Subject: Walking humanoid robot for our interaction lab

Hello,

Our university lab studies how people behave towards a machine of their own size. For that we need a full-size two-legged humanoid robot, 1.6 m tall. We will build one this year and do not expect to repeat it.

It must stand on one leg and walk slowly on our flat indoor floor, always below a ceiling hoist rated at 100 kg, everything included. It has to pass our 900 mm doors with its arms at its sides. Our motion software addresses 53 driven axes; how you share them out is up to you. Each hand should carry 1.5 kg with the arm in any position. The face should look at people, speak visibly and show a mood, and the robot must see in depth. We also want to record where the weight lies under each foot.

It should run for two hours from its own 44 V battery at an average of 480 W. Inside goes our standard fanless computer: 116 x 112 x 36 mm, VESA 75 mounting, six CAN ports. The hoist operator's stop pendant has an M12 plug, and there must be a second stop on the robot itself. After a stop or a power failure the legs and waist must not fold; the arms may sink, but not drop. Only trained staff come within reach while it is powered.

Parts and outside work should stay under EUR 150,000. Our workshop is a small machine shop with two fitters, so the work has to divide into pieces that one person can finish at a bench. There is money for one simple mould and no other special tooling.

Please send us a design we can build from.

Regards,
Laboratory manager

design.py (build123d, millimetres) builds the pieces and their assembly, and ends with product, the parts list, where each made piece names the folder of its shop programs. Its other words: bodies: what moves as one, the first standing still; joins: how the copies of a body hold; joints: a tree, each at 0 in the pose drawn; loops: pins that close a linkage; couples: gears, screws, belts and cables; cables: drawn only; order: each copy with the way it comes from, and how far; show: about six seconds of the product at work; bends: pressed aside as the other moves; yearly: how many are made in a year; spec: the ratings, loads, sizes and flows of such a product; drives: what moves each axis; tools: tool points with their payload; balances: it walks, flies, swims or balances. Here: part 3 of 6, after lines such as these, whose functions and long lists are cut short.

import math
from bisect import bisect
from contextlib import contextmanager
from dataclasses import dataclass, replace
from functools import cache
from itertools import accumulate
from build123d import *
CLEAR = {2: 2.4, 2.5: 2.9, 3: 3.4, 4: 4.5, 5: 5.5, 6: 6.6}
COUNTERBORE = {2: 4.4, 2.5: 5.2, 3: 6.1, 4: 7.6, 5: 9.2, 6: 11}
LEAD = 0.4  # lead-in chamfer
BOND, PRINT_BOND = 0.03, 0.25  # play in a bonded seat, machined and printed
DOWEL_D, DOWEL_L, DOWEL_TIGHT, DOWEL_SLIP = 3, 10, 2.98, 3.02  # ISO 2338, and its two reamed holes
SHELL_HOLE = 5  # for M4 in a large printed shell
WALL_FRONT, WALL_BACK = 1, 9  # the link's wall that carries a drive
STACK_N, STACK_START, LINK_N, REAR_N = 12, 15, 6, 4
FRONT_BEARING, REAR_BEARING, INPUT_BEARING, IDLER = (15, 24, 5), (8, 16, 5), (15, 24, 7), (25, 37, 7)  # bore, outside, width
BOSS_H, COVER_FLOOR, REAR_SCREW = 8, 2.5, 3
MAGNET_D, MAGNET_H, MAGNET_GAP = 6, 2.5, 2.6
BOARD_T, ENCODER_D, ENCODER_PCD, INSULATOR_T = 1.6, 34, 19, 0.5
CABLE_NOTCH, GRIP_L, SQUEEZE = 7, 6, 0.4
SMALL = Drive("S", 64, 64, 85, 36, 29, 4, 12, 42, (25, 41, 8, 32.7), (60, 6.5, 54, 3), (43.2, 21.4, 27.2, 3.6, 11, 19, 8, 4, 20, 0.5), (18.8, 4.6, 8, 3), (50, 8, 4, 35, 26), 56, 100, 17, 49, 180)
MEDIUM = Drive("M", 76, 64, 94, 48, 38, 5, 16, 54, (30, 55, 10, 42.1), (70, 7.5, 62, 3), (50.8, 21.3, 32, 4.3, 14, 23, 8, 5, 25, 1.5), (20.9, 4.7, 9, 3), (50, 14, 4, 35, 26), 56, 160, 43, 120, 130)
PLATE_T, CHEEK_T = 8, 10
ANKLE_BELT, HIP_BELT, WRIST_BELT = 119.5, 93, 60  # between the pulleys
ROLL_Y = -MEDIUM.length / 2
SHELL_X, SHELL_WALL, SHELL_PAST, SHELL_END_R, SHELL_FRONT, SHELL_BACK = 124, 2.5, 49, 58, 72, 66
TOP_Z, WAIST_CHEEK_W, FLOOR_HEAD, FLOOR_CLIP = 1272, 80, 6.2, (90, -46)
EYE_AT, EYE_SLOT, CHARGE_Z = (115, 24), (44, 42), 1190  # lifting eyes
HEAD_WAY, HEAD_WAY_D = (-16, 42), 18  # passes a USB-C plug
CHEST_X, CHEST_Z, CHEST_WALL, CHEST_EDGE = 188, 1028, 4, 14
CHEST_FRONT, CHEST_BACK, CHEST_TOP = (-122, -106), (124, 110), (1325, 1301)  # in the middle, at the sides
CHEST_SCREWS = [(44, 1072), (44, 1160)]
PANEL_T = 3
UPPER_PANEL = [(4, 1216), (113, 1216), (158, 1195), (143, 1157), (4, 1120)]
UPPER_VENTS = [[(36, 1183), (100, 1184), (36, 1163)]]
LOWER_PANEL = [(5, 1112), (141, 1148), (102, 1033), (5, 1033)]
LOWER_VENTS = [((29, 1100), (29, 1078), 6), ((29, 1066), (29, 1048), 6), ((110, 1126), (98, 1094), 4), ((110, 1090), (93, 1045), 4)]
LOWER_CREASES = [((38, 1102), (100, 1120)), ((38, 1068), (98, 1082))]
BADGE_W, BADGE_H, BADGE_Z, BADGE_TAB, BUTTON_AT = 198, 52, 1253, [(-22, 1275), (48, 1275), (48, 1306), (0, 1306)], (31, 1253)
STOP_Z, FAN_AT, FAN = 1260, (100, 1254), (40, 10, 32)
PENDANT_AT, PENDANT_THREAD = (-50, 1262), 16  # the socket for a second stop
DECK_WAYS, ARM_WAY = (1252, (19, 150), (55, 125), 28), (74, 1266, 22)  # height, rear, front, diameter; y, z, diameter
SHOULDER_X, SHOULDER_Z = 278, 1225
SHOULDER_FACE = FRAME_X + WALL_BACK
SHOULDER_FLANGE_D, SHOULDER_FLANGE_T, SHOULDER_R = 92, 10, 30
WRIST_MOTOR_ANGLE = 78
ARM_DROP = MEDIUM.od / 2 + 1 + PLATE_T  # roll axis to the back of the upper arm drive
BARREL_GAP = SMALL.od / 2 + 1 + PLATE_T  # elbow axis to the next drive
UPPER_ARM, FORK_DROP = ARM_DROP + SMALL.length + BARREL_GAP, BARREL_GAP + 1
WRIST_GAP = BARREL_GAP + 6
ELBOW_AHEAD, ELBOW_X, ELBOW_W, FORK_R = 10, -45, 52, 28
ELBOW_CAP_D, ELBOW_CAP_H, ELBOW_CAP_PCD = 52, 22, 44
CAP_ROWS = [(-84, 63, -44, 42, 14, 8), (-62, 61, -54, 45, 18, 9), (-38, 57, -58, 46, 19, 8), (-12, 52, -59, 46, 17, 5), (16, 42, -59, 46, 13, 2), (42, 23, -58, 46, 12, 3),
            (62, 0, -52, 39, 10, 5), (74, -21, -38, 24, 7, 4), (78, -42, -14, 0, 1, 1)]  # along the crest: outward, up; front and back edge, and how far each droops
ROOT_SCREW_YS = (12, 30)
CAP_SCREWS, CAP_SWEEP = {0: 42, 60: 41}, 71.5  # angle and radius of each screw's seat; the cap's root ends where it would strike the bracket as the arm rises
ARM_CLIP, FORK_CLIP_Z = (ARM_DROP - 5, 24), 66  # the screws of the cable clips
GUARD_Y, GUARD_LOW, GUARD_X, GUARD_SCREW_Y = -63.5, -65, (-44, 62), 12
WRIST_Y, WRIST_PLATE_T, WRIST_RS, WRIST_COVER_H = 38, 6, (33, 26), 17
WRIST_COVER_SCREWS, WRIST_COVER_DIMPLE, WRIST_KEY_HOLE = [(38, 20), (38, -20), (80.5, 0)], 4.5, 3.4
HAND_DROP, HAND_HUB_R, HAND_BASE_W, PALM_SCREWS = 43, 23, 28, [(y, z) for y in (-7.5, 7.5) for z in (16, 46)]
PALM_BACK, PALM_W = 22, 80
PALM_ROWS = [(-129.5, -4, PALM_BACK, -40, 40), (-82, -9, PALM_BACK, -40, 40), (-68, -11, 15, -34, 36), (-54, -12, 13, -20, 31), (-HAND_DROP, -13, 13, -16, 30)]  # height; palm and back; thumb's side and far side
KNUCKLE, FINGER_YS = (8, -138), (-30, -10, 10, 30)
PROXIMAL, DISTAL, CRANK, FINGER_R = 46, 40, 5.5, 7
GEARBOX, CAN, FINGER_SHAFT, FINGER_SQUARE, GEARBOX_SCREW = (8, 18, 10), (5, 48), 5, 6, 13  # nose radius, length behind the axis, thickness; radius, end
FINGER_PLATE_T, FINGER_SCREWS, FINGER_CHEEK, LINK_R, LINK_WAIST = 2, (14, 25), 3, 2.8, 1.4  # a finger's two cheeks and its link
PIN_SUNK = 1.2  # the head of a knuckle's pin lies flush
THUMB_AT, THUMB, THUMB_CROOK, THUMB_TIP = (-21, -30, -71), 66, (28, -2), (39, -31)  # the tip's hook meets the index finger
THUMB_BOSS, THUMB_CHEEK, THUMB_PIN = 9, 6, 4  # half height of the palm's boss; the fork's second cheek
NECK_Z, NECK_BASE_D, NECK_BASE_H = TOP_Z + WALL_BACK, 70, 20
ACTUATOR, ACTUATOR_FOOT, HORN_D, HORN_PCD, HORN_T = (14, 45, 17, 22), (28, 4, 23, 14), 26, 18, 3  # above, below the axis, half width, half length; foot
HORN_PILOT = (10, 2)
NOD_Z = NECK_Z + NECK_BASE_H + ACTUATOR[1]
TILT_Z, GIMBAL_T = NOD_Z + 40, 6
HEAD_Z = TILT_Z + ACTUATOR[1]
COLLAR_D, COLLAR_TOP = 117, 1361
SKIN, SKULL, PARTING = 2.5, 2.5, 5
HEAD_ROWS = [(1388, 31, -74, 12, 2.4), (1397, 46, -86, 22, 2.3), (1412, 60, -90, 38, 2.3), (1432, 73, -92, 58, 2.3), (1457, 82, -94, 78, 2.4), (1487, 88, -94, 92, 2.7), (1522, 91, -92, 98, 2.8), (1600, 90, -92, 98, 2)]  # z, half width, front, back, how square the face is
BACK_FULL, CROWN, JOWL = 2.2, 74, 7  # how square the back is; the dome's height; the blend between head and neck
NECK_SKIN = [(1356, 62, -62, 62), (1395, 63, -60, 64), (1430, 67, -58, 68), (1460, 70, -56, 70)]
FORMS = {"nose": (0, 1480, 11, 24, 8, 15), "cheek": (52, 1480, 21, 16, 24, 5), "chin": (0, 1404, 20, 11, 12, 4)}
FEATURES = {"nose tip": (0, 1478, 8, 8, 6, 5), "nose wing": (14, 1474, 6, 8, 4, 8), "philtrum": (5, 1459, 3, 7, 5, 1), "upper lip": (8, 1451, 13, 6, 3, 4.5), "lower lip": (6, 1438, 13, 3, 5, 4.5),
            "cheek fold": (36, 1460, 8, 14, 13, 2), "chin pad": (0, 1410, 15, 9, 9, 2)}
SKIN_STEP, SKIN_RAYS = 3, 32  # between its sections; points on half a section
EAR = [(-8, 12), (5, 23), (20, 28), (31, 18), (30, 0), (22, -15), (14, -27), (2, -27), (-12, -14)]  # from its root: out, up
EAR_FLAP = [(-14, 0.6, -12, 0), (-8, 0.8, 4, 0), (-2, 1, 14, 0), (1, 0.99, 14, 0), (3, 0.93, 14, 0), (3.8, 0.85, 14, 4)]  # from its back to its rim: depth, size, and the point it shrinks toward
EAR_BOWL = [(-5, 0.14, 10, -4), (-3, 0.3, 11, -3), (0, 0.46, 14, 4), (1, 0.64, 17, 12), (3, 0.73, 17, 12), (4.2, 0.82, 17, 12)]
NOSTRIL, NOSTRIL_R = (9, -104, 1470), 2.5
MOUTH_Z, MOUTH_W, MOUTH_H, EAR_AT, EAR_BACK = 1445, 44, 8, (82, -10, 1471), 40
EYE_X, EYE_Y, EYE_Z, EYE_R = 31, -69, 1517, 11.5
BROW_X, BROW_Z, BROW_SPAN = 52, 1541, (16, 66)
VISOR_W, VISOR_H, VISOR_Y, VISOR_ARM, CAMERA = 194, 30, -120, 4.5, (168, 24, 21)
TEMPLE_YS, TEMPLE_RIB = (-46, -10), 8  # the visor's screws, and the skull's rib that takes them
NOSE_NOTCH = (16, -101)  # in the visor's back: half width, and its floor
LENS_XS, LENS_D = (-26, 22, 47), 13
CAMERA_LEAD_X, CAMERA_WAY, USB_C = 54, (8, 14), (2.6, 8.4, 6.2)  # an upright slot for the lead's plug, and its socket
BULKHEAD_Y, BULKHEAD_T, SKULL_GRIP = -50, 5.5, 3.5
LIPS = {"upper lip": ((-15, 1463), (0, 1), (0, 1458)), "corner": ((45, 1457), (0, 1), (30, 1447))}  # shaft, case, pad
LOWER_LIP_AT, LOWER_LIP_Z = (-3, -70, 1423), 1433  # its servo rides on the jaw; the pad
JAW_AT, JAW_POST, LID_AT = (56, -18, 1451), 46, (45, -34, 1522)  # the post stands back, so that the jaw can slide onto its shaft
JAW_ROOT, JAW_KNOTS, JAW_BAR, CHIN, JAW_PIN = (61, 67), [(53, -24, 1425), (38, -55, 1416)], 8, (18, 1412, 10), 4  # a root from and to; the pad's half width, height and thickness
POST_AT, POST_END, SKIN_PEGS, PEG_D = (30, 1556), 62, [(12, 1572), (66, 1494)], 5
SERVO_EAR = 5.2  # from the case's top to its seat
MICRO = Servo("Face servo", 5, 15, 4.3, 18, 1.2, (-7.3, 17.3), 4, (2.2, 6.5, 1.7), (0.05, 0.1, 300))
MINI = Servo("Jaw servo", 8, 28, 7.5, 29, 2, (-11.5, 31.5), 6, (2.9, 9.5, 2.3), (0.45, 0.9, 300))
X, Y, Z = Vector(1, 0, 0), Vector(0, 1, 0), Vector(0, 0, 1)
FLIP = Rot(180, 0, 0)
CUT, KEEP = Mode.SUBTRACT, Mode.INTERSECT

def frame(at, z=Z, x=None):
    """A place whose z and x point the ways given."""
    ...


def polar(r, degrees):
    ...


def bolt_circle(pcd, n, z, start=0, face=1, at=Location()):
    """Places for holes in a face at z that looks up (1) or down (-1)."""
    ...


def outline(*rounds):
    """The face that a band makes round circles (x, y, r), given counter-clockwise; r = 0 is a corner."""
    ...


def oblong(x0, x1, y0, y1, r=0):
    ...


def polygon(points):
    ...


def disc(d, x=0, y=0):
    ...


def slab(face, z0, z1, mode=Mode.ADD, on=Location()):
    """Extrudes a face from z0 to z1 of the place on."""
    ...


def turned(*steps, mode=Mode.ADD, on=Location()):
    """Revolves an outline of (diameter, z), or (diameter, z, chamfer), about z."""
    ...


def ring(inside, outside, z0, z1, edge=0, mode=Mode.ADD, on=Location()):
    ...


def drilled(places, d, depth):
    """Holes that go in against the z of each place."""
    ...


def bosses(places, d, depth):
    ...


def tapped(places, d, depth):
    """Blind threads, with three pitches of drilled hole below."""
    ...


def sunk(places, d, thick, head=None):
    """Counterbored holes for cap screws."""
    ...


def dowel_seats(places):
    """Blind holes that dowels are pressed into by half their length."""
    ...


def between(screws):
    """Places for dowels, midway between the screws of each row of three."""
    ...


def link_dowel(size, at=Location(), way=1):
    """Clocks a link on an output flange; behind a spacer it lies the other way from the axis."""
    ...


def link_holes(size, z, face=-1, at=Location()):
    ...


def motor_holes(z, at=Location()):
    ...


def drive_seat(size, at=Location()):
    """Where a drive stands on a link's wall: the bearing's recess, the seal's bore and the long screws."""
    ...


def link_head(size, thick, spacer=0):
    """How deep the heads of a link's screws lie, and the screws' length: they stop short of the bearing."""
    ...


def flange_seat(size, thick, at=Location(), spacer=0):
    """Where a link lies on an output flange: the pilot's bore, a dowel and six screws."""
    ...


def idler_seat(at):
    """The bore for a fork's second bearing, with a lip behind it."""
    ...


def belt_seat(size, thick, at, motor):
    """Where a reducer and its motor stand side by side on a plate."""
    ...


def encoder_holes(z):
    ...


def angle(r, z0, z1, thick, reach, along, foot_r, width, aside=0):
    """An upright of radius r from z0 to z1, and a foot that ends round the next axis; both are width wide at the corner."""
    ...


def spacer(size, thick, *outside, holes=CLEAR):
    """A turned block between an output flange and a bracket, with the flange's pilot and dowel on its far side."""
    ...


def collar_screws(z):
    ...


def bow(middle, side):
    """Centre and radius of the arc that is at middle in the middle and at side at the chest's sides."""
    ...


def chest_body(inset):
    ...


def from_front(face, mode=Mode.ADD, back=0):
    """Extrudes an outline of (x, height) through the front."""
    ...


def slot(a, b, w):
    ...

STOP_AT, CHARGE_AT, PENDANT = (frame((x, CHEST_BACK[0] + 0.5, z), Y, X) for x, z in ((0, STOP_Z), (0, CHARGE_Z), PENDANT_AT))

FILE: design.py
def make_chest_shell(way):
    """The front (-1) or back (1) half."""
    with BuildPart() as shell:
        add(chest_body(0))
        add(chest_body(CHEST_WALL), mode=CUT)
        slab(oblong(-200, 200, *sorted((0.2 * way, 200 * way))), CHEST_Z, 1410, KEEP)
        for s in (1, -1):
            drilled([frame((s * CHEST_X, 0, SHOULDER_Z), X * s)], SHOULDER_FLANGE_D + 3, CHEST_WALL + 1)
            screws = [frame((s * CHEST_X, way * y, z), X * s) for y, z in CHEST_SCREWS]
            drilled(screws, SHELL_HOLE, CHEST_WALL + 2)
            if way < 0:
                for a, b, w in LOWER_VENTS:
                    from_front(slot((s * a[0], a[1]), (s * b[0], b[1]), w), CUT)
            else:
                for k in range(-2, 3):  # the fans' outlets
                    slab(slot((s * FAN_AT[0] - 20, FAN_AT[1] + 9 * k), (s * FAN_AT[0] + 20, FAN_AT[1] + 9 * k), 5), -200, 0, CUT, frame((0, 0, 0), -Y, X))
                side = frame((s * (CHEST_X - CHEST_WALL / 2), 0, 0), X, Y)
                slab(slot((0, ARM_WAY[1]), ARM_WAY[:2], ARM_WAY[2]), -CHEST_WALL, CHEST_WALL, CUT, side)  # open to the seam, so that the shell comes off with the arm's cables in place
                slab(oblong(-EYE_SLOT[0] / 2, EYE_SLOT[0] / 2, -EYE_SLOT[1], EYE_SLOT[1], 8), TOP_Z, CHEST_TOP[0], CUT, Pos(s * EYE_AT[0], 0, 0))  # for the hoist's hooks
        drilled([Pos(0, 0, CHEST_TOP[0] + 1)], COLLAR_D + 2, 12)
        if way < 0:
            drilled([frame((BUTTON_AT[0], CHEST_FRONT[0] - 1, BUTTON_AT[1]), -Y)], 32, 10)
        else:
            bosses([STOP_AT, CHARGE_AT], 36, CHEST_WALL + 1)
            drilled([STOP_AT], 22.3, CHEST_WALL + 3)
            drilled([CHARGE_AT], 20.4, CHEST_WALL + 3)
            bosses([PENDANT], 26, CHEST_WALL + 2.5)
            drilled([PENDANT], PENDANT_THREAD + 0.4, CHEST_WALL + 3)
    return shell.part


def chest_plate(face):
    """A raised plate that follows the chest's front."""
    y, r = bow(*CHEST_FRONT)
    from_front(face)
    ring(2 * r, 2 * (r + PANEL_T), CHEST_Z, CHEST_TOP[0], mode=KEEP, on=Pos(0, y, 0) * Rot(0, 0, 90))


def make_upper_panel(s):
    with BuildPart() as panel:
        chest_plate(polygon([(s * x, z) for x, z in UPPER_PANEL]))
        for vent in UPPER_VENTS:
            from_front(polygon([(s * x, z) for x, z in vent]), CUT)
    return panel.part


def make_lower_panel(s):
    y, r = bow(*CHEST_FRONT)
    with BuildPart() as creases:
        for a, b in LOWER_CREASES:
            from_front(slot((s * a[0], a[1]), (s * b[0], b[1]), 3))
        ring(0, 2 * (r + PANEL_T - 1.8), CHEST_Z, CHEST_TOP[0], mode=CUT, on=Pos(0, y, 0) * Rot(0, 0, 90))
    with BuildPart() as panel:
        chest_plate(polygon([(s * x, z) for x, z in LOWER_PANEL]))
        for a, b, w in LOWER_VENTS:
            from_front(slot((s * a[0], a[1]), (s * b[0], b[1]), w), CUT)
        add(creases.part, mode=CUT)
    return panel.part


BUTTON = frame((BUTTON_AT[0], CHEST_FRONT[0] - PANEL_T - 0.5, BUTTON_AT[1]), -Y)


def make_badge():
    end = (BADGE_W - BADGE_H) / 2
    with BuildPart() as badge:
        chest_plate((slot((-end, BADGE_Z), (end, BADGE_Z), BADGE_H) + polygon(BADGE_TAB)).faces()[0])
        bosses([BUTTON], 46, 3.3)
        drilled([BUTTON], 30, 10)
    return badge.part


# ================================================================ arms

SHOULDER_FOOT = (SHOULDER_X - SHOULDER_FACE - SHOULDER_FLANGE_T, -ROLL_Y)
ARM_FOOT, ELBOW_FOOT, FORK_FOOT = (ARM_DROP, -ROLL_Y), (BARREL_GAP, -ELBOW_X, -ELBOW_AHEAD), (FORK_DROP, -ELBOW_X, ELBOW_AHEAD)
WRIST_FOOT, FORK_END = (WRIST_GAP, WRIST_Y), SMALL.length + 1


def make_shoulder_flange():
    with BuildPart() as flange:
        spacer(MEDIUM, SHOULDER_FLANGE_T, (SHOULDER_FLANGE_D, 0, 1), (SHOULDER_FLANGE_D, -SHOULDER_FLANGE_T, 1))
    return flange.part


def make_shoulder_bracket():
    with BuildPart() as bracket:
        foot = angle(SHOULDER_R, -CHEEK_T, 0, CHEEK_T, *SHOULDER_FOOT, SHOULDER_R, 2 * SHOULDER_R)
        flange_seat(MEDIUM, CHEEK_T)
        flange_seat(MEDIUM, CHEEK_T, foot, SHOULDER_FLANGE_T)
        tapped([frame((SHOULDER_FOOT[0] - CHEEK_T / 2, s * SHOULDER_R, -ROLL_Y - y), Y * s) for s in (1, -1) for y in ROOT_SCREW_YS], 3, 6)
    return bracket.part


def back_seat(foot):
    """Where a small drive hangs by its back."""
    drilled([foot], IDLER[0], PLATE_T)
    drilled(bolt_circle(SMALL.rear_pcd, REAR_N, -PLATE_T, 45, -1, foot), CLEAR[REAR_SCREW], PLATE_T)


def arm_clip(s):
    return frame((ARM_CLIP[0], s * ARM_CLIP[1], WALL_FRONT), -Z, -Y * s)


def make_arm_bracket():
    r = MEDIUM.od / 2
    with BuildPart() as bracket:
        foot = angle(r, WALL_FRONT, WALL_BACK, PLATE_T, *ARM_FOOT, r, MEDIUM.od)
        drive_seat(MEDIUM)
        back_seat(foot)
        tapped([arm_clip(s) for s in (1, -1)], 4, 9)
        tapped([frame((*polar(r, a), WALL_FRONT + PLATE_T / 2), (*polar(1, a), 0)) for a in (120, 180, 240)], 3, 7)
        tapped([frame((ARM_DROP - PLATE_T / 2, s * r, -ROLL_Y - GUARD_SCREW_Y), Y * s) for s in (1, -1)], 3, 8)
    return bracket.part


def cap_screws():
    """The shoulder's shells lie about the roll axis: x outward, z up."""
    ways = {a: Vector(math.sin(math.radians(a)), 0, math.cos(math.radians(a))) for a in CAP_SCREWS}
    return [(frame(ways[a] * r + Y * (-ROLL_Y - WALL_FRONT - PLATE_T / 2), ways[a]), r - MEDIUM.od / 2) for a, r in CAP_SCREWS.items()]


@cache
def cap_leaf():
    """A leaf that slopes from the chest's side over the shoulder to a point."""
    sections = []
    for k, (x, z, front, back, front_droop, back_droop) in enumerate(CAP_ROWS):
        a, b = CAP_ROWS[max(k - 1, 0)], CAP_ROWS[min(k + 1, len(CAP_ROWS) - 1)]
        out = Vector(a[1] - b[1], 0, b[0] - a[0]).normalized()
        arch = [Vector(x, front + t * (back - front), z) - out * droop for t, droop in ((0, front_droop), (0.15, 0.3 * front_droop), (0.5, 0), (0.8, 0.3 * back_droop), (1, back_droop))]
        top = Edge.make_spline(arch)
        under = [p + top.tangent_at(p).cross(Y.cross(out)) * SHELL_WALL for p in arch]
        sections.append(Wire([top, Edge.make_line(arch[-1], under[-1]), Edge.make_spline(under[::-1]), Edge.make_line(under[0], arch[0])]))
    return Solid.make_loft(sections)


def beyond_sweep(r, mode):
    slab((oblong(-100, 0, 0, 100) - disc(2 * r)).face(), -70, 70, mode, frame((0, 0, 0), -Y, X))


def make_shoulder_cap():
    with BuildPart() as cap:
        add(cap_leaf())
        beyond_sweep(CAP_SWEEP, CUT)
        for place, grip in cap_screws():
            bosses([place * Pos(0, 0, 3)], 9, grip + 3)
            drilled([place * Pos(0, 0, 12)], 6.5, 12)
            drilled([place], CLEAR[3], grip)
    return cap.part


def root_screws(z):
    return [Pos(CHEEK_T / 2 - SHOULDER_FOOT[0], y, z) for y in ROOT_SCREW_YS]


def make_cap_root():
    """The cap's inner end stays on the shoulder bracket, and the rest swings under it."""
    x, top = root_screws(0)[0].position.X, CAP_ROWS[0][1]
    with BuildPart() as root:
        add(cap_leaf())
        beyond_sweep(CAP_SWEEP + 1, KEEP)
        extrude(Pos(0, 0, SHOULDER_R) * slot(*((x, y) for y in ROOT_SCREW_YS), CHEEK_T - 1), dir=Z, until=Until.NEXT)
        drilled(root_screws(top + 1), 6.5, top - SHOULDER_R - 2)
        drilled(root_screws(top), CLEAR[3], top)
    return root.part


def guard_screws():
    return [(frame((x, GUARD_SCREW_Y, PLATE_T / 2 - ARM_DROP), X * math.copysign(1, x)), abs(x) - MEDIUM.od / 2) for x in GUARD_X]


def make_shoulder_guard():
    inner, outer = GUARD_X
    face = lambda t: outline((0, -6, -inner - t), (inner + 4, GUARD_LOW + 4, 4 - t), (outer - 10, GUARD_LOW + 10, 10 - t), (outer - 12, -34, 12 - t))
    front = frame((0, GUARD_Y, 0), -Y, X)
    with BuildPart() as guard:
        slab(face(0), GUARD_Y - GUARD_SCREW_Y - 7, 0, on=front)
        slab(face(SHELL_WALL), -100, -SHELL_WALL, CUT, front)
        slab(polygon([(-80, -34), (-35, -34), (-35, -80), (38, -80), (38, -34), (80, -34), (80, 80), (-80, 80)]), -100, -SHELL_WALL, CUT, front)
        for place, grip in guard_screws():
            bosses([place], 9, grip)
            drilled([place], CLEAR[3], grip)
    return guard.part


def make_elbow_bracket():
    with BuildPart() as bracket:
        foot = angle(SMALL.od / 2, WALL_FRONT, WALL_BACK, PLATE_T, *ELBOW_FOOT[:2], ELBOW_W / 2, ELBOW_W, ELBOW_FOOT[2])
        drive_seat(SMALL)
        flange_seat(SMALL, PLATE_T, foot)
    return bracket.part


def fork_screws(z):
    return [Pos(FORK_DROP - PLATE_T / 2, ELBOW_AHEAD + 17 * k, z) for k in (-1, 0, 1)]


FORK_CLIP = frame((FORK_DROP - PLATE_T / 2, ELBOW_AHEAD + ELBOW_W / 2, FORK_CLIP_Z), Y, -Z)


def make_elbow_fork():
    with BuildPart() as fork:
        foot = angle(FORK_R, -PLATE_T, 0, PLATE_T, *FORK_FOOT[:2], ELBOW_W / 2, ELBOW_W, ELBOW_AHEAD)
        slab(oblong(FORK_DROP - PLATE_T, FORK_DROP, ELBOW_AHEAD - ELBOW_W / 2, ELBOW_AHEAD + ELBOW_W / 2), 0, FORK_END)
        flange_seat(SMALL, PLATE_T)
        flange_seat(SMALL, PLATE_T, foot)
        tapped(fork_screws(FORK_END), 4, 10)
        dowel_seats(between(fork_screws(FORK_END)))
        tapped([FORK_CLIP], 4, 9)
    return fork.part


def cap_holes(z):
    return bolt_circle(ELBOW_CAP_PCD, 3, z, 60)


def make_elbow_cheek():
    with BuildPart() as plate:
        slab(outline((0, 0, FORK_R), (FORK_DROP - 1, ELBOW_AHEAD - ELBOW_W / 2 + 4, 4), (FORK_DROP - 1, ELBOW_AHEAD + ELBOW_W / 2 - 4, 4)), 0, PLATE_T)
        idler_seat(FLIP)
        sunk(fork_screws(PLATE_T), 4, PLATE_T)
        drilled(between(fork_screws(PLATE_T)), DOWEL_SLIP, PLATE_T)
        drilled(cap_holes(PLATE_T), 3, PLATE_T)
    return plate.part


ELBOW_BOARD = MAGNET_GAP + BOARD_T + INSULATOR_T - 1


def make_elbow_cap():
    """Holds the elbow's joint encoder over a magnet in the drive's boss."""
    with BuildPart() as cap:
        turned((0, ELBOW_BOARD), (ENCODER_D + 3, ELBOW_BOARD), (ENCODER_D + 3, 0, LEAD), (ELBOW_CAP_D, 0, LEAD), (ELBOW_CAP_D, 12, 1), (ENCODER_D + 2, 12), (ENCODER_D + 2, ELBOW_CAP_H, 3), (0, ELBOW_CAP_H))
        sunk(cap_holes(12), 3, 12)
        tapped(encoder_holes(ELBOW_BOARD), 2, 4.5)
        slab(oblong(ENCODER_D / 2, ELBOW_CAP_D, -CABLE_NOTCH / 2, CABLE_NOTCH / 2), 0, ELBOW_BOARD - 0.3, CUT)
    return cap.part


def make_wrist_bracket():
    with BuildPart() as bracket:
        foot = angle(SMALL.od / 2, WALL_FRONT, WALL_BACK, PLATE_T, *WRIST_FOOT, SMALL.od / 2, SMALL.od)
        drive_seat(SMALL)
        back_seat(foot)
    return bracket.part


def teardrop():
    return outline((0, 0, WRIST_RS[0]), (WRIST_BELT, 0, WRIST_RS[1]))


def wrist_cover_screws(z):
    return [Pos(x, y, z) for x, y in WRIST_COVER_SCREWS]


def make_wrist_plate():
    with BuildPart() as plate:
        slab(teardrop(), 0, WRIST_PLATE_T)
        belt_seat(SMALL, WRIST_PLATE_T, Rot(0, 0, WRIST_MOTOR_ANGLE), Pos(WRIST_BELT, 0, 0))
        drilled(wrist_cover_screws(WRIST_PLATE_T), 3, WRIST_PLATE_T)
    return plate.part


def make_wrist_cover():
    with BuildPart() as cover:
        slab(teardrop(), 0, WRIST_COVER_H)
        ring(0, 2 * WRIST_RS[0] - 4, WRIST_COVER_H, WRIST_COVER_H + 3)
        slab(outline((0, 0, 17), (WRIST_BELT, 0, 14)), 0, WRIST_COVER_H - 2, CUT)
        sunk(wrist_cover_screws(WRIST_COVER_H), 3, WRIST_COVER_H, 6)
        drilled([Pos(0, 0, WRIST_COVER_H + 3)], WRIST_COVER_DIMPLE, 1.5)
        drilled(motor_holes(WRIST_COVER_H, Pos(WRIST_BELT, 0, 0)), WRIST_KEY_HOLE, WRIST_COVER_H)  # a key reaches the motor's screws, to tension the belt
    return cover.part


def palm_screws():
    return [frame((HAND_DROP - PLATE_T, y, z), -X) for y, z in PALM_SCREWS]


def make_hand_bracket():
    half = HAND_BASE_W / 2
    with BuildPart() as bracket:
        slab(outline((0, 0, HAND_HUB_R), (HAND_DROP - PLATE_T, -half, 0), (HAND_DROP, -half, 0), (HAND_DROP, half, 0), (HAND_DROP - PLATE_T, half, 0)), -PLATE_T, 0)
        slab(oblong(HAND_DROP - PLATE_T, HAND_DROP, -half, half), 0, SMALL.back - 2)
        flange_seat(SMALL, PLATE_T)
        sunk(palm_screws(), 3, PLATE_T)
    return bracket.part


# ================================================================ hands; a finger lies along x and bends toward -y

FINGERS = [frame((KNUCKLE[0], y, KNUCKLE[1]), -Y, -Z) for y in FINGER_YS]
THUMB_SWING, THUMB_BEND = frame(THUMB_AT, -Z, -Y), frame((THUMB, 0, 0), Y, X)
CHEEK_Z = (GEARBOX[2] / 2 + 0.3, GEARBOX[2] / 2 + 4.3)
LINK_Z = (-GEARBOX[2] / 2 - 1.7, -GEARBOX[2] / 2 - 0.2)
FORK_Z = LINK_Z[0] - 0.2
LINK_L = math.dist(polar(CRANK, 45), (PROXIMAL + polar(CRANK, -45)[0], polar(CRANK, -45)[1]))


def gearbox_screw(y):
    return frame((-GEARBOX_SCREW, y, 0), Y * math.copysign(1, y))


def make_finger_motor():
    r, length, thick = GEARBOX
    with BuildPart() as motor:
        slab(outline((0, 0, r), (-length, r, 0), (-length, -r, 0)), -thick / 2, thick / 2)
        bosses([frame((-length, 0, 0), X)], 2 * CAN[0] - 0.2, CAN[1] - length)
        drilled([Pos(0, 0, thick / 2)], FINGER_SHAFT + 0.05, thick)
        drilled([frame((*polar(CRANK, a), -thick / 2), -Z) for a in (45, -45)], 2, 5)
        drilled([gearbox_screw(y) for y in (r, -r)], 2, 5)
    return motor.part


def d_shaft(d):
    return (disc(d) - oblong(d / 2 - 0.5, d, -d, d)).faces()[0]


def square(side):
    return oblong(-side / 2, side / 2, -side / 2, side / 2)


def make_finger_shaft():
    """A square hub on one side, and a bore for a pin on the other."""
    with BuildPart() as shaft:
        ring(0, FINGER_SHAFT, -GEARBOX[2] / 2, CHEEK_Z[0])
        slab(square(FINGER_SQUARE), *CHEEK_Z)
        drilled([Pos(0, 0, -GEARBOX[2] / 2) * FLIP], DOWEL_TIGHT, 7)
    return shaft.part


def motor_socket(at, wall):
    """The room for a finger motor, and its screw through a wall that ends wall from its middle."""
    r, length, thick = GEARBOX
    slab(oblong(-length, 0, -r - 2 * PRINT_BOND, r), -thick / 2 - PRINT_BOND, thick / 2 + PRINT_BOND, CUT, at)
    drilled([at * frame((-length, 0, 0), X)], 2 * CAN[0] + 0.4, CAN[1] - length + 2)
    drilled([at * gearbox_screw(wall)], CLEAR[2], wall)
    if wall > r + 4:
        drilled([at * gearbox_screw(wall + 4)], COUNTERBORE[2], wall - r)

def make_palm():
    """Slim at the knuckles, and drawn in to the wrist."""
    inner, back, side = PALM_ROWS[1][1], PALM_BACK, PALM_W / 2
    with BuildPart() as palm:
        loft([Pos(0, 0, z) * oblong(*sides, 7) for z, *sides in PALM_ROWS], ruled=True)
        slab(oblong(THUMB_AT[0] - 12, inner + 4, THUMB_AT[1] + GEARBOX[0] + 0.5, 26, 3), THUMB_AT[2] - THUMB_BOSS, THUMB_AT[2] + THUMB_BOSS)
        slab(outline((0, 0, GEARBOX[0]), (-GEARBOX[0] - 4, 10, 0), (-GEARBOX[0] - 4, -10, 0)), -THUMB_BOSS, -CHEEK_Z[0], on=THUMB_SWING)  # the ear for the thumb's pin
        drilled([THUMB_SWING * Pos(0, 0, -CHEEK_Z[0])], THUMB_PIN, THUMB_BOSS)
        for finger in FINGERS:
            motor_socket(finger, back - KNUCKLE[0])
        motor_socket(THUMB_SWING, 12)
        drilled([frame((KNUCKLE[0], side, KNUCKLE[1] + CAN[1] + 3), Y)], 7, PALM_W)  # cable way along the motors' ends
        drilled([frame((THUMB_AT[0], 26, THUMB_AT[2]), Y)], 6, 8)
        drilled([Pos(y, WRIST_Y - z, -HAND_DROP) for y, z in PALM_SCREWS], 2.3, 10)
    return palm.part


def finger_screws(z):
    return [Pos(x, 0, z) for x in FINGER_SCREWS]


def make_finger_plate():
    """The driven cheek of a finger's fork, on the motor's square hub."""
    with BuildPart() as plate:
        slab(outline((0, 0, FINGER_R + 0.5), (FINGER_SCREWS[1], 0, 4)), 0, FINGER_PLATE_T)
        slab(square(FINGER_SQUARE + 0.1), 0, FINGER_PLATE_T, CUT)
        drilled(finger_screws(FINGER_PLATE_T), CLEAR[2], FINGER_PLATE_T)
    return plate.part


def finger_fork(z, reach):
    """A cheek under z that takes a pin from the motor's shaft, and on the other side the seat of the steel cheek."""
    slab(outline((0, 0, FINGER_R + 0.5), (reach, 0, FINGER_R)), z - FINGER_CHEEK, z)
    drilled([Pos(0, 0, z)], DOWEL_D, FINGER_CHEEK)
    slab(oblong(0, FINGER_SCREWS[1] + 4.5, -2 * FINGER_R, 2 * FINGER_R), CHEEK_Z[0], CHEEK_Z[1], CUT)
    drilled(finger_screws(CHEEK_Z[0]), 1.7, 6)


def make_proximal():
    """The link passes through it in a tunnel, between walls that tie the second cheek to the bone."""
    low, start, reach, throat = -GEARBOX[2] / 2, GEARBOX[0] + 1, PROXIMAL / 2, LINK_R + 0.8
    with BuildPart() as bone:
        slab(oblong(start, PROXIMAL - FINGER_R - 2, -FINGER_R, FINGER_R, 2.5), low, CHEEK_Z[1])
        slab(outline((20, 0, FINGER_R), (PROXIMAL, 0, FINGER_R)), 0.3, CHEEK_Z[1])
        slab(oblong(start + 2.5, reach, -FINGER_R, -throat), FORK_Z, low)
        slab(polygon([(2 * start, FINGER_R), (2 * start, throat + CRANK / 3), (reach, throat), (reach, FINGER_R)]), FORK_Z, low)
        finger_fork(FORK_Z, reach)
        drilled([Pos(0, 0, FORK_Z - FINGER_CHEEK) * FLIP], 5.8, PIN_SUNK)
        drilled([Pos(PROXIMAL, 0, CHEEK_Z[1])], 3, CHEEK_Z[1])
    return bone.part


def make_distal():
    with BuildPart() as bone:
        slab(outline((FINGER_R + 4, -FINGER_R + 2, 2), (DISTAL - 6, -3, 5.5), (DISTAL / 2, 1, FINGER_R - 0.5), (FINGER_R + 4, FINGER_R - 2, 2)), 2.5 - CHEEK_Z[1], CHEEK_Z[1])
        fillet(bone.faces().sort_by(Axis.Z)[0].edges() + bone.faces().sort_by(Axis.Z)[-1].edges(), 1.5)
        slab(outline((0, 0, FINGER_R + 1), (16, 0, FINGER_R - 2)), -GEARBOX[2] / 2, 0)
        drilled([frame((0, 0, -GEARBOX[2] / 2), -Z)], 3.2, 5)
        drilled([frame((0, 0, -GEARBOX[2] / 2), -Z)], 5.8, 1.5)
        drilled([frame((*polar(CRANK, -45), -GEARBOX[2] / 2), -Z)], 2, 5)
    return bone.part


def make_finger_link():
    """Hollowed where it passes the knuckle's pin."""
    with BuildPart() as link:
        slab(outline((0, 0, LINK_R), (LINK_L, 0, LINK_R)), 0, LINK_Z[1] - LINK_Z[0])
        slab(disc(8, 4.4, -LINK_WAIST - 4), 0, 2, CUT)
        drilled([Pos(x, 0, 2) for x in (0, LINK_L)], 2.1, 2)
    return link.part


THUMB_TOP = -THUMB_BOSS - 0.3 - THUMB_CHEEK


def make_thumb_base():
    """A fork: one cheek sits on the motor's hub, the other turns on a pin in the palm's ear."""
    with BuildPart() as bone:
        slab(oblong(-7.5, 7.5, -12, 12, 4), 15, THUMB - GEARBOX[0] - 0.5, on=frame((0, 0, 0), X, Y))
        slab(outline((0, 0, FINGER_R + 0.5), (20, 0, FINGER_R)), *CHEEK_Z)
        slab(square(FINGER_SQUARE + PRINT_BOND), *CHEEK_Z, CUT)
        slab(outline((0, 0, FINGER_R + 0.5), (26, 0, 6)), THUMB_TOP, THUMB_TOP + THUMB_CHEEK)
        drilled([Pos(0, 0, THUMB_TOP + THUMB_CHEEK)], THUMB_PIN + 0.2, THUMB_CHEEK)
        motor_socket(THUMB_BEND, 12)
        drilled([Pos(19, 0, 12)], 5, 12)  # the motor's leads
    return bone.part


def make_thumb_tip():
    crook, low = (*THUMB_CROOK, FINGER_R), 2.5 - CHEEK_Z[1]
    with BuildPart() as bone:
        slab(outline((FINGER_R + 4, -FINGER_R + 2, 2), crook, (FINGER_R + 4, FINGER_R - 2, 2)), low, CHEEK_Z[1])
        slab(outline(crook, (*THUMB_TIP, FINGER_R - 1.5)), low, CHEEK_Z[1])
        fillet(bone.faces().sort_by(Axis.Z)[0].edges(), 1.5)
        finger_fork(-CHEEK_Z[0], 20)
    return bone.part


# ================================================================ neck


def make_collar():
    height = COLLAR_TOP - TOP_Z - PLATE_T
    with BuildPart() as collar:
        turned((COLLAR_D - 26, 0), (COLLAR_D, 0), (COLLAR_D, height, 1), (COLLAR_D - 5, height), (COLLAR_D - 5, 3), (COLLAR_D - 26, 3))
        drilled(collar_screws(3), CLEAR[3], 3)
        drilled([Pos(*HEAD_WAY, 3)], HEAD_WAY_D + 2, 3)
    return collar.part


def actuator_screws(x):
    return [frame((x, s * ACTUATOR_FOOT[2], t * ACTUATOR_FOOT[3]), -X) for s in (1, -1) for t in (1, -1)]


def horn_screws(z, at=Location()):
    return bolt_circle(HORN_PCD, 4, z, 45, 1, at)


HORN_Z = ACTUATOR[3] + HORN_T
NOD, TILT = frame((0, 0, 0), X, -Z), frame((0, 0, TILT_Z - NOD_Z), Y, Z)  # the two actuators, about the nodding axis


def make_neck_base():
    with BuildPart() as base:
        turned((SMALL.pilot, -NECK_BASE_H, LEAD), (NECK_BASE_D, -NECK_BASE_H, 1), (NECK_BASE_D, 0, 1), (SMALL.pilot, 0, LEAD))
        sunk(link_holes(SMALL, -NECK_BASE_H), SMALL.link_screw, NECK_BASE_H, link_head(SMALL, NECK_BASE_H)[0])
        drilled([link_dowel(SMALL)], DOWEL_SLIP, NECK_BASE_H)
        tapped([frame((s * ACTUATOR_FOOT[3], t * ACTUATOR_FOOT[2], -NECK_BASE_H), -Z) for s in (1, -1) for t in (1, -1)], 3, 8)
    return base.part


def make_actuator_case():
    above, below, half, long = ACTUATOR
    with BuildPart() as case:
        slab(outline((3 - above, 3 - half, 3), (below, -half, 0), (below, half, 0), (3 - above, half - 3, 3)), -long, long)
        slab(oblong(below - ACTUATOR_FOOT[1], below, -ACTUATOR_FOOT[0], ACTUATOR_FOOT[0]), 2 - long, long - 2)
        drilled(actuator_screws(below - ACTUATOR_FOOT[1]), CLEAR[3], ACTUATOR_FOOT[1])
        drilled([Pos(0, 0, long)], HORN_D - 3.9, 10)
    return case.part


def make_actuator_horn():
    with BuildPart() as horn:
        turned((0, ACTUATOR[3] - 9.9), (HORN_D - 4, ACTUATOR[3] - 9.9), (HORN_D - 4, ACTUATOR[3] + 0.3), (HORN_D, ACTUATOR[3] + 0.3), (HORN_D, HORN_Z),
               (HORN_PILOT[0] - 0.05, HORN_Z), (HORN_PILOT[0] - 0.05, HORN_Z + HORN_PILOT[1], LEAD), (0, HORN_Z + HORN_PILOT[1]))
        drilled(horn_screws(HORN_Z), 2.5, 7)
    return horn.part


def make_neck_gimbal():
    rise, far = TILT_Z - NOD_Z, HORN_Z + GIMBAL_T
    low, high = rise - 20, rise + 2
    with BuildPart() as gimbal:
        slab(outline((0, 0, 15), (HORN_Z, low, 0), (far, low, 0), (far, high, 0), (HORN_Z, high, 0)), HORN_Z, far, on=frame((0, 0, 0), X, Y))
        slab(outline((0, rise, 15), (HORN_Z, low, 0), (far, low, 0), (far, high, 0), (HORN_Z, high, 0)), -far, -HORN_Z, on=frame((0, 0, 0), -Y, X))
        for at in (NOD, TILT):
            drilled(horn_screws(far, at), CLEAR[2.5], GIMBAL_T)
            drilled([at * Pos(0, 0, far)], HORN_PILOT[0], GIMBAL_T)
    return gimbal.part


# ================================================================ sculpted bodies, lofted through rows along the height

UPRIGHT = Plane(origin=(0, 0, 0), x_dir=Z, z_dir=-Y)  # along: up; above mid: the face


def section(x, y0, y1, z0, z1, n, mid, side):
    """The outline across X at x: y0 to y1 wide at mid, z0 to z1 high; n (above, below) is 2 for an ellipse and more for a fuller shape."""
    y, half, edges = (y0 + y1) / 2, (y1 - y0) / 2, []
    for high, power in zip((z1 - mid, z0 - mid), n):
        turns = [k * math.pi / 400 for k in range(401)]
        rise = [abs(math.sin(t)) ** (2 / power) if 0 < k < 400 else 0 for k, t in enumerate(turns)]
        fine = [Vector(x, y + half * math.copysign(abs(math.cos(t)) ** (2 / power), math.cos(t)), mid + high * r) for t, r in zip(turns, rise)]
        run = [0, *accumulate((b - a).length for a, b in zip(fine, fine[1:]))]
        spots = [(bisect(run, s := run[-1] * k / 12) - 1, s) for k in range(1, 12)]
        points = [fine[0], *(fine[i] + (fine[i + 1] - fine[i]) * ((s - run[i]) / (run[i + 1] - run[i])) for i, s in spots), fine[-1]]
        ways = [Vector(0, 0, way * high).normalized() * (run[-1] / 12) for way in (1, -1)]
        edges.append(Edge.make_spline(points, ways, parameters=list(range(13)), scale=False))
    return Wire([edges[side < 0], Edge.make_line((x, y0, mid), (x, y1, mid))])


def even(rows, count):
    """Rows at even steps, on curves that pass through the given ones and never overshoot them."""
    steps = [math.hypot(b[0] - a[0], max(abs(v - u) for u, v in zip(a[1:], b[1:]))) for a, b in zip(rows, rows[1:])]
    rates = [[(v - u) / h for u, v in zip(a, b)] for a, b, h in zip(rows, rows[1:], steps)]
    slopes = [rates[0], *([2 * p * q / (p + q) if p * q > 0 else 0 for p, q in zip(a, b)] for a, b in zip(rates, rates[1:])), rates[-1]]
    out = []
    for i in range(count):
        s, k = i * sum(steps) / (count - 1), 0
        while k < len(steps) - 1 and s > steps[k]:
            s, k = s - steps[k], k + 1
        t, h = s / steps[k], steps[k]
        out.append([(1 + 2 * t) * (1 - t) ** 2 * a + t * (1 - t) ** 2 * h * p + t * t * (3 - 2 * t) * b + t * t * (t - 1) * h * q for a, b, p, q in zip(rows[k], rows[k + 1], slopes[k], slopes[k + 1])])
    return out


@cache
def head_rows(wall, count=22):
    """The head's rows, wall inside the skin, closed by the crown."""
    *rows, (top, half, front, back, full) = HEAD_ROWS
    rows = [(z + wall * (k < 3) * (1 - k / 3), w - wall, f + wall, b - wall, n) for k, (z, w, f, b, n) in enumerate(rows)]
    crown = [(top - CROWN + (CROWN - wall) * math.sqrt(1 - f * f), (half - wall) * f, PARTING + (front + wall - PARTING) * f, PARTING + (back - wall - PARTING) * f, full + (rows[-1][4] - full) * f) for f in (0.99, 0.95, 0.87, 0.75, 0.6, 0.45, 0.3, 0.18, 0.08)]
    return even(rows + crown, count)


def half_body(rows, side, past=0):
    """What lies before (1) or behind (-1) the parting, or past it by so much."""
    return Solid.make_loft([UPRIGHT * section(z, -w, w, -b, -f, (n, BACK_FULL), -PARTING - side * past, side) for z, w, f, b, n in rows])


def row_at(rows, z):
    k = min(max(bisect([r[0] for r in rows], z), 1), len(rows) - 1)
    t = min(max((z - rows[k - 1][0]) / (rows[k][0] - rows[k - 1][0]), 0), 1)
    return [a + t * (b - a) for a, b in zip(rows[k - 1], rows[k])]


def swell(x, z, wall):
    """How far the face stands before the head's plain form; what lies off the middle is there on both sides."""
    swellings = [*FORMS.values(), *(() if wall else FEATURES.values())]
    return sum(high * math.exp(-((x - at) / wide) ** 2 - ((z - level) / (up if z > level else down)) ** 2) for peak, level, wide, up, down, high in swellings for at in {peak, -peak})


def face_y(x, z, wall=0.0, side=1):
    """Where the head's surface lies at x and z, wall inside the skin."""
    _, w, front, back, full = row_at(head_rows(wall, 120), z)
    end, n = (front, full) if side > 0 else (back, BACK_FULL)
    return PARTING + (end - PARTING) * (1 - abs(x / w) ** n) ** (1 / n) - (side > 0) * swell(x, z, wall)


def facing(x, y, z, side=1):
    return frame((x, y, z), -Y * side, X)


def pegs(side, past=0):
    return [facing(s * x, face_y(x, z, SKIN, side) + side * (9 + past), z, -side) for x, z in SKIN_PEGS for s in (1, -1)]


def temple_screws(x):
    return [frame((s * x, y, EYE_Z), X * s) for s in (1, -1) for y in TEMPLE_YS]


def temple_slab(face, depth, x):
    """An outline of (y, height above the eyes) on both temples, from x inward."""
    for s in (1, -1):
        slab(face, *sorted((s * (x - depth), s * x)), on=frame((0, 0, EYE_Z), X, Y))


def closed(points):
    return Wire([Edge.make_spline(points, periodic=True, parameters=list(range(len(points) + 1)))])


def skin_section(z, wall):
    """The outline at height z, where head and neck blend; its points crowd toward the nose."""
    head, neck, points = row_at(head_rows(wall, 120), z), row_at(even(NECK_SKIN, 30), z), []
    for k in range(-SKIN_RAYS, SKIN_RAYS):
        ahead, aside = polar(1, 54 * k / SKIN_RAYS + 126 * (k / SKIN_RAYS) ** 3)
        reach = lambda row, n: (abs(aside / row[1]) ** n + abs(ahead / (row[2 if ahead > 0 else 3] - PARTING)) ** n) ** (-1 / n)
        a = reach(head, head[4] if ahead > 0 else BACK_FULL) - 2.5 * max(head[0] - z, 0)
        b = reach(neck, 2) - wall - max(z - neck[0], 0)
        r = max(a, b) + max(JOWL - abs(a - b), 0) ** 2 / (4 * JOWL)
        points.append(Vector(r * aside, PARTING - r * ahead - min(max(3 * ahead, 0), 1) * swell(r * aside, z, wall), z))
    return closed(points)


def skin_body(wall):
    """Head and neck in one; with wall the room inside, which runs past the hem."""
    hem, chin, eyes = NECK_SKIN[0][0] - bool(wall), HEAD_ROWS[0][0] - 4 * SKIN_STEP, EYE_Z - 15
    levels = [hem, hem + 8, hem + 15, *range(chin, eyes, SKIN_STEP), *(row[0] for row in head_rows(wall, 40) if row[0] > eyes)]
    return Solid.make_loft([skin_section(z, wall) for z in levels])


@cache
def skin_outside():
    with BuildPart() as skin:
        add(skin_body(0))
        with Locations(*[(s * NOSTRIL[0], *NOSTRIL[1:]) for s in (1, -1)]):
            Sphere(NOSTRIL_R, mode=CUT)
        add([ear(), ear().mirror(Plane.YZ)])
    return skin.part


def ear():
    """The left one, laid back from the head's side."""
    layers = lambda rows: [closed([Vector(x + (u - x) * size, y + (v - y) * size, depth) for u, v in EAR]) for depth, size, x, y in rows]
    with BuildPart() as flap:
        add(Solid.make_loft(layers(EAR_FLAP)))
        add(Solid.make_loft(layers(EAR_BOWL)), mode=CUT)
    return Pos(*EAR_AT) * Rot(0, 0, EAR_BACK) * facing(0, 0, 0) * flap.part


@cache
def skin_room():
    """Inside the skin, less the pegs that button it to the skull."""
    with BuildPart() as room:
        add(skin_body(SKIN))
        drilled(pegs(1) + pegs(-1), PEG_D, 40)
    return room.part


def upright_slot(wide, high):
    """For the camera's lead, about the eyes' height."""
    return slot((CAMERA_LEAD_X, (wide - high) / 2), (CAMERA_LEAD_X, (high - wide) / 2), wide)


def face_openings():
    """Eyes, mouth, the brows' stalks and the camera's lead."""
    with BuildPart() as openings:
        for x, z, w, h in ((EYE_X, EYE_Z, 26, 13), (-EYE_X, EYE_Z, 26, 13), (BROW_X, BROW_Z, 9, 8), (-BROW_X, BROW_Z, 9, 8)):
            slab(slot((x - (w - h) / 2, z), (x + (w - h) / 2, z), h), 60, 130, on=facing(0, 0, 0))
        slab(Face(Wire([Edge.make_ellipse(MOUTH_W / 2, MOUTH_H / 2)])), 60, 130, on=facing(0, 0, MOUTH_Z))
        slab(upright_slot(*CAMERA_WAY), 60, 130, on=facing(0, 0, EYE_Z))
    return openings.part


def temple_openings():
    """They slip over the skull's ribs for the visor."""
    with BuildPart() as openings:
        temple_slab(slot(*((y, 0) for y in TEMPLE_YS), TEMPLE_RIB + 2 * PRINT_BOND), 21, VISOR_W / 2)
    return openings.part


def make_skin():
    """Face, scalp, ears and neck in one piece, which is stretched over the skull."""
    with BuildPart() as skin:
        add(skin_outside())
        for hollow in (skin_room(), face_openings(), temple_openings()):
            add(hollow, mode=CUT)
    return skin.part


def skull_screws(side):
    y = BULKHEAD_Y - SKULL_GRIP if side > 0 else POST_END + SKULL_GRIP
    return [facing(s * POST_AT[0], y, POST_AT[1], side) for s in (1, -1)]


def make_skull(side):
    with BuildPart() as inside:
        add(half_body(head_rows(SKIN + SKULL + 0.1), side, past=0.5))
        drilled([p * Pos(0, 0, 50) for p in skull_screws(side)], 11, 50 + SKULL_GRIP)
    with BuildPart() as skull:
        add(half_body(head_rows(SKIN + 0.1), side))
        add(inside.part, mode=CUT)
        slab(oblong(-100, 100, -110, 110), 1380, 1466, CUT)
        drilled([p * Pos(0, 0, 50) for p in skull_screws(side)], 7, 50)
        drilled(skull_screws(side), CLEAR[3], 5)
        drilled(pegs(side, 1), PEG_D - 0.6, 40)
        if side > 0:
            slab(oblong(-58, 58, 1450, BROW_Z - 7, 6), 40, 120, CUT, facing(0, 0, 0))  # eyes and lids
            drilled([facing(s * BROW_X, -100, BROW_Z) for s in (1, -1)], 9, 40)
            temple_slab(slot(*((y, 0) for y in TEMPLE_YS), TEMPLE_RIB), 16, VISOR_W / 2 - VISOR_ARM)  # they stand through the skin, so that the visor is screwed to hard faces
            drilled(temple_screws(VISOR_W / 2), 2.3, 22)
    return skull.part


def make_visor():
    half, low, high = VISOR_W / 2, EYE_Z - VISOR_H / 2, EYE_Z + VISOR_H / 2
    with BuildPart() as visor:
        slab(outline((half - 14, VISOR_Y + 12, 12), (half - 3, PARTING - 2, 3), (3 - half, PARTING - 2, 3), (14 - half, VISOR_Y + 12, 12)), low, high)
        fillet(visor.edges().group_by(Axis.Z)[0] + visor.edges().group_by(Axis.Z)[-1], 2.5)
        slab(oblong(VISOR_ARM - half, half - VISOR_ARM, -94, 60, 36), low, high, CUT)
        slab(oblong(-NOSE_NOTCH[0], NOSE_NOTCH[0], NOSE_NOTCH[1], 0, 5), low, EYE_Z + 8, CUT)
        for z in (low - 8, high + 8):  # slimmer between its ends
            slab(slot((-60, z), (60, z), 20), 0, 130, CUT, facing(0, 0, 0))
        slab(camera_face(0.2), -VISOR_Y - CAMERA[2], -VISOR_Y, CUT, facing(0, 0, EYE_Z))
        bosses(temple_screws(half), 10, VISOR_ARM - 1)
        drilled(temple_screws(half), CLEAR[3], 10)
        slab(upright_slot(*CAMERA_WAY), 60, -VISOR_Y, CUT, facing(0, 0, EYE_Z))
    return visor.part


def camera_face(play=0):
    end = (CAMERA[0] - CAMERA[1] + 2) / 2
    return slot((-end, 0), (end, 0), CAMERA[1] - 2 + play)


def make_depth_camera():
    with BuildPart() as camera:
        slab(camera_face(), 0, CAMERA[2] + 1)
        drilled([Pos(x, 0, CAMERA[2] + 1) for x in LENS_XS], LENS_D, 1.5)  # projector, colour and infrared lenses
        drilled([Pos(0, 0, CAMERA[2] + 1)], 8, 2)
        slab(upright_slot(*USB_C[:2]), 0, USB_C[2], CUT)
        for x in (-68, 68):  # microphones
            slab(slot((x - 4, 0), (x + 4, 0), 3), CAMERA[2], CAMERA[2] + 1, CUT)
    return camera.part


def make_lens():
    with BuildPart() as lens:
        turned((0, 0), (LENS_D - 0.1, 0), (LENS_D - 0.1, 0.6), (LENS_D / 2, 1.2), (0, 1.4))
    return lens.part


# ================================================================ the face's mechanism

SERVO_Y = BULKHEAD_Y - SERVO_EAR
EYE_TILT = frame((9, EYE_Y, EYE_Z), X, Z)
JAW, LOWER_LIP = frame(JAW_AT, X, Y), frame(LOWER_LIP_AT, X, Y)
JAW_PIVOT = frame((-JAW_ROOT[1], *JAW_AT[1:]), -X)


def lip_servo(which, s=1):
    (x, z), (u, v), _ = LIPS[which]
    return frame((s * x, SERVO_Y, z), -Y, (s * u, 0, v))


def brow_servo(s):
    return frame((s * BROW_X, SERVO_Y, BROW_Z), -Y, -X * s)


def lid_servo(s):
    return frame((s * LID_AT[0], *LID_AT[1:]), X * s, Y)


def eye_servo(s):
    return frame((s * EYE_X, EYE_Y, EYE_Z - EYE_R - 0.5), Z, X * s)


def servo_screws(at, kind=MICRO):
    return [at * Pos(x, 0, kind.ear_t - SERVO_EAR) for x in kind.holes]


def make_servo_case(kind):
    d = kind.screw[0]
    with BuildPart() as case:
        slab(oblong(-kind.before, kind.behind, -kind.half, kind.half, 0.8), -kind.tall, 0)
        slab(oblong(kind.holes[0] - d, kind.holes[1] + d, -kind.half, kind.half, 0.8), -SERVO_EAR, kind.ear_t - SERVO_EAR)
        drilled(servo_screws(Location(), kind), d + 0.1, kind.ear_t)
        drilled([Location()], kind.shaft + 0.05, 6)
    return case.part


def make_servo_shaft(kind):
    with BuildPart() as shaft:
        ring(0, kind.shaft, -5.9, 0)
        slab(d_shaft(kind.shaft), 0, 4)
    return shaft.part


def servo_lug(at, *box):
    slab(oblong(*box), -SERVO_EAR - BULKHEAD_T, -SERVO_EAR, on=at)


def servo_seat(at, kind=MICRO):
    slab(oblong(-kind.before - 0.2, kind.behind + 0.2, -kind.half - 0.2, kind.half + 0.2), -kind.tall - 8, 0, CUT, at)
    drilled(servo_screws(at, kind), kind.screw[2], kind.screw[1] + 1.5)


def servo_hub(at, length=5.5, kind=MICRO):
    ring(0, 1.9 * kind.shaft, 0.3, length, on=at)
    slab(d_shaft(kind.shaft + PRINT_BOND), 0, 4.2, CUT, at)


def bar(a, b, d):
    bosses([frame(b, Vector(b) - Vector(a))], d, (Vector(b) - Vector(a)).length)


FRAME_SERVOS = [lip_servo("upper lip"), lip_servo("corner"), lip_servo("corner", -1), brow_servo(1), brow_servo(-1), lid_servo(1), lid_servo(-1), EYE_TILT]
SERVO_BOARD = Pos(0, 22, POST_AT[1] + 2)


def servo_board_holes(z, at=Location()):
    return [at * Pos(s * 18, 13, z) for s in (1, -1)]


def make_head_frame():
    back, (post_x, post_z) = BULKHEAD_Y + BULKHEAD_T, POST_AT
    with BuildPart() as part:
        edge = [(52, HEAD_Z), (53, 1482), (42, 1496), (42, 1533), (64, 1533), (64, 1548), (37, 1563)]
        slab(polygon(edge + [(-x, z) for x, z in edge[::-1]]), -back, -BULKHEAD_Y, on=facing(0, 0, 0))
        slab(oblong(-JAW_POST, JAW_AT[0] - SERVO_EAR, BULKHEAD_Y + 1, 26, 3), HEAD_Z, HEAD_Z + 7)
        for s in (1, -1):
            bosses([facing(s * post_x, BULKHEAD_Y, post_z)], 9, POST_END - BULKHEAD_Y)
            bar((s * post_x, 20, HEAD_Z + 3), (s * post_x, 50, post_z), 7)
            servo_lug(lid_servo(s), BULKHEAD_Y - LID_AT[1], 22, -8, 8)
        slab(oblong(-post_x, post_x, -4, 48), post_z - 1, post_z + 2)
        servo_lug(EYE_TILT, -11, 22, EYE_Y - back, 7)
        servo_lug(JAW, -15, 36, HEAD_Z + 1 - JAW_AT[2], 11)
        servo_seat(JAW, MINI)
        far = -JAW_AT[0] - JAW_POST  # the far side's lug, with a boss for the jaw's pin
        slab(outline((0, 0, 7), (-10, HEAD_Z + 1 - JAW_AT[2], 0), (10, HEAD_Z + 1 - JAW_AT[2], 0)), far, far + BULKHEAD_T, on=JAW)
        bosses([frame((1 - JAW_AT[0], *JAW_AT[1:]), -X)], 12, JAW_AT[0] - JAW_POST)
        drilled([JAW_PIVOT], JAW_PIN, 23)
        drilled([Pos(-34, -36, HEAD_Z + 7)], 8, 7)  # the lower lip's lead
        for at in FRAME_SERVOS:
            servo_seat(at)
        for side in (1, -1):
            drilled([p * Pos(0, 0, -SKULL_GRIP) for p in skull_screws(side)], 2.3, 8)
        for holes, d, depth in (([Pos(0, 0, NOD_Z) * TILT * p for p in actuator_screws(ACTUATOR[1])], 2.3, 10), (servo_board_holes(0, SERVO_BOARD), 1.7, 6)):
            bosses(holes, 3 * d, depth)
            drilled(holes, d, depth)
        drilled([facing(0, BULKHEAD_Y, MOUTH_Z + 1)], 4, BULKHEAD_T)  # the teeth's stalk
        drilled([facing(s * 20, BULKHEAD_Y, 1496) for s in (1, -1)], 14, BULKHEAD_T)  # cable ways
    return part.part


def make_servo_board():
    with BuildPart() as board:
        slab(oblong(-22, 22, -18, 18, 2), 0, BOARD_T)
        slab(oblong(-19, 19, -15, -7), BOARD_T, 9)  # twelve keyed plugs
        drilled(servo_board_holes(BOARD_T), 2.4, BOARD_T)
    return board.part


def make_lip_lever(which, s=1):
    """From a servo's shaft to a pad in the lip."""
    at, (x, z) = lip_servo(which, s), LIPS[which][2]
    root, y = at.position, face_y(x, z, SKIN) - 0.4
    with BuildPart() as lever:
        slab(slot((root.X, root.Z), (s * x, z), 6), -SERVO_Y + 4.2, -SERVO_Y + 7.2, on=facing(0, 0, 0))
        servo_hub(at, 7.2)
        bar((s * x, SERVO_Y - 5, z), (s * x, y + 4, z), 5)
        with Locations((s * x, y + 4, z)):
            Sphere(4)
    return lever.part


def make_teeth():
    y = face_y(0, MOUTH_Z, SKIN) + 2.5
    with BuildPart() as teeth:
        slab(polygon([(-20, y + 3), (-10, y + 0.6), (0, y), (10, y + 0.6), (20, y + 3), (20, y + 6), (-20, y + 6)]), MOUTH_Z - 3, MOUTH_Z + 4.5)
        bar((0, BULKHEAD_Y + BULKHEAD_T, MOUTH_Z + 1), (0, y + 5, MOUTH_Z + 1), 4 - PRINT_BOND)
    return teeth.part


def make_lower_lip_lever():
    pad = (0, face_y(0, LOWER_LIP_Z, SKIN) + 3.6, LOWER_LIP_Z)
    with BuildPart() as lever:
        bar((0, *LOWER_LIP_AT[1:]), pad, 5)
        with Locations(pad):
            Sphere(4)
        servo_hub(LOWER_LIP, 6)
    return lever.part
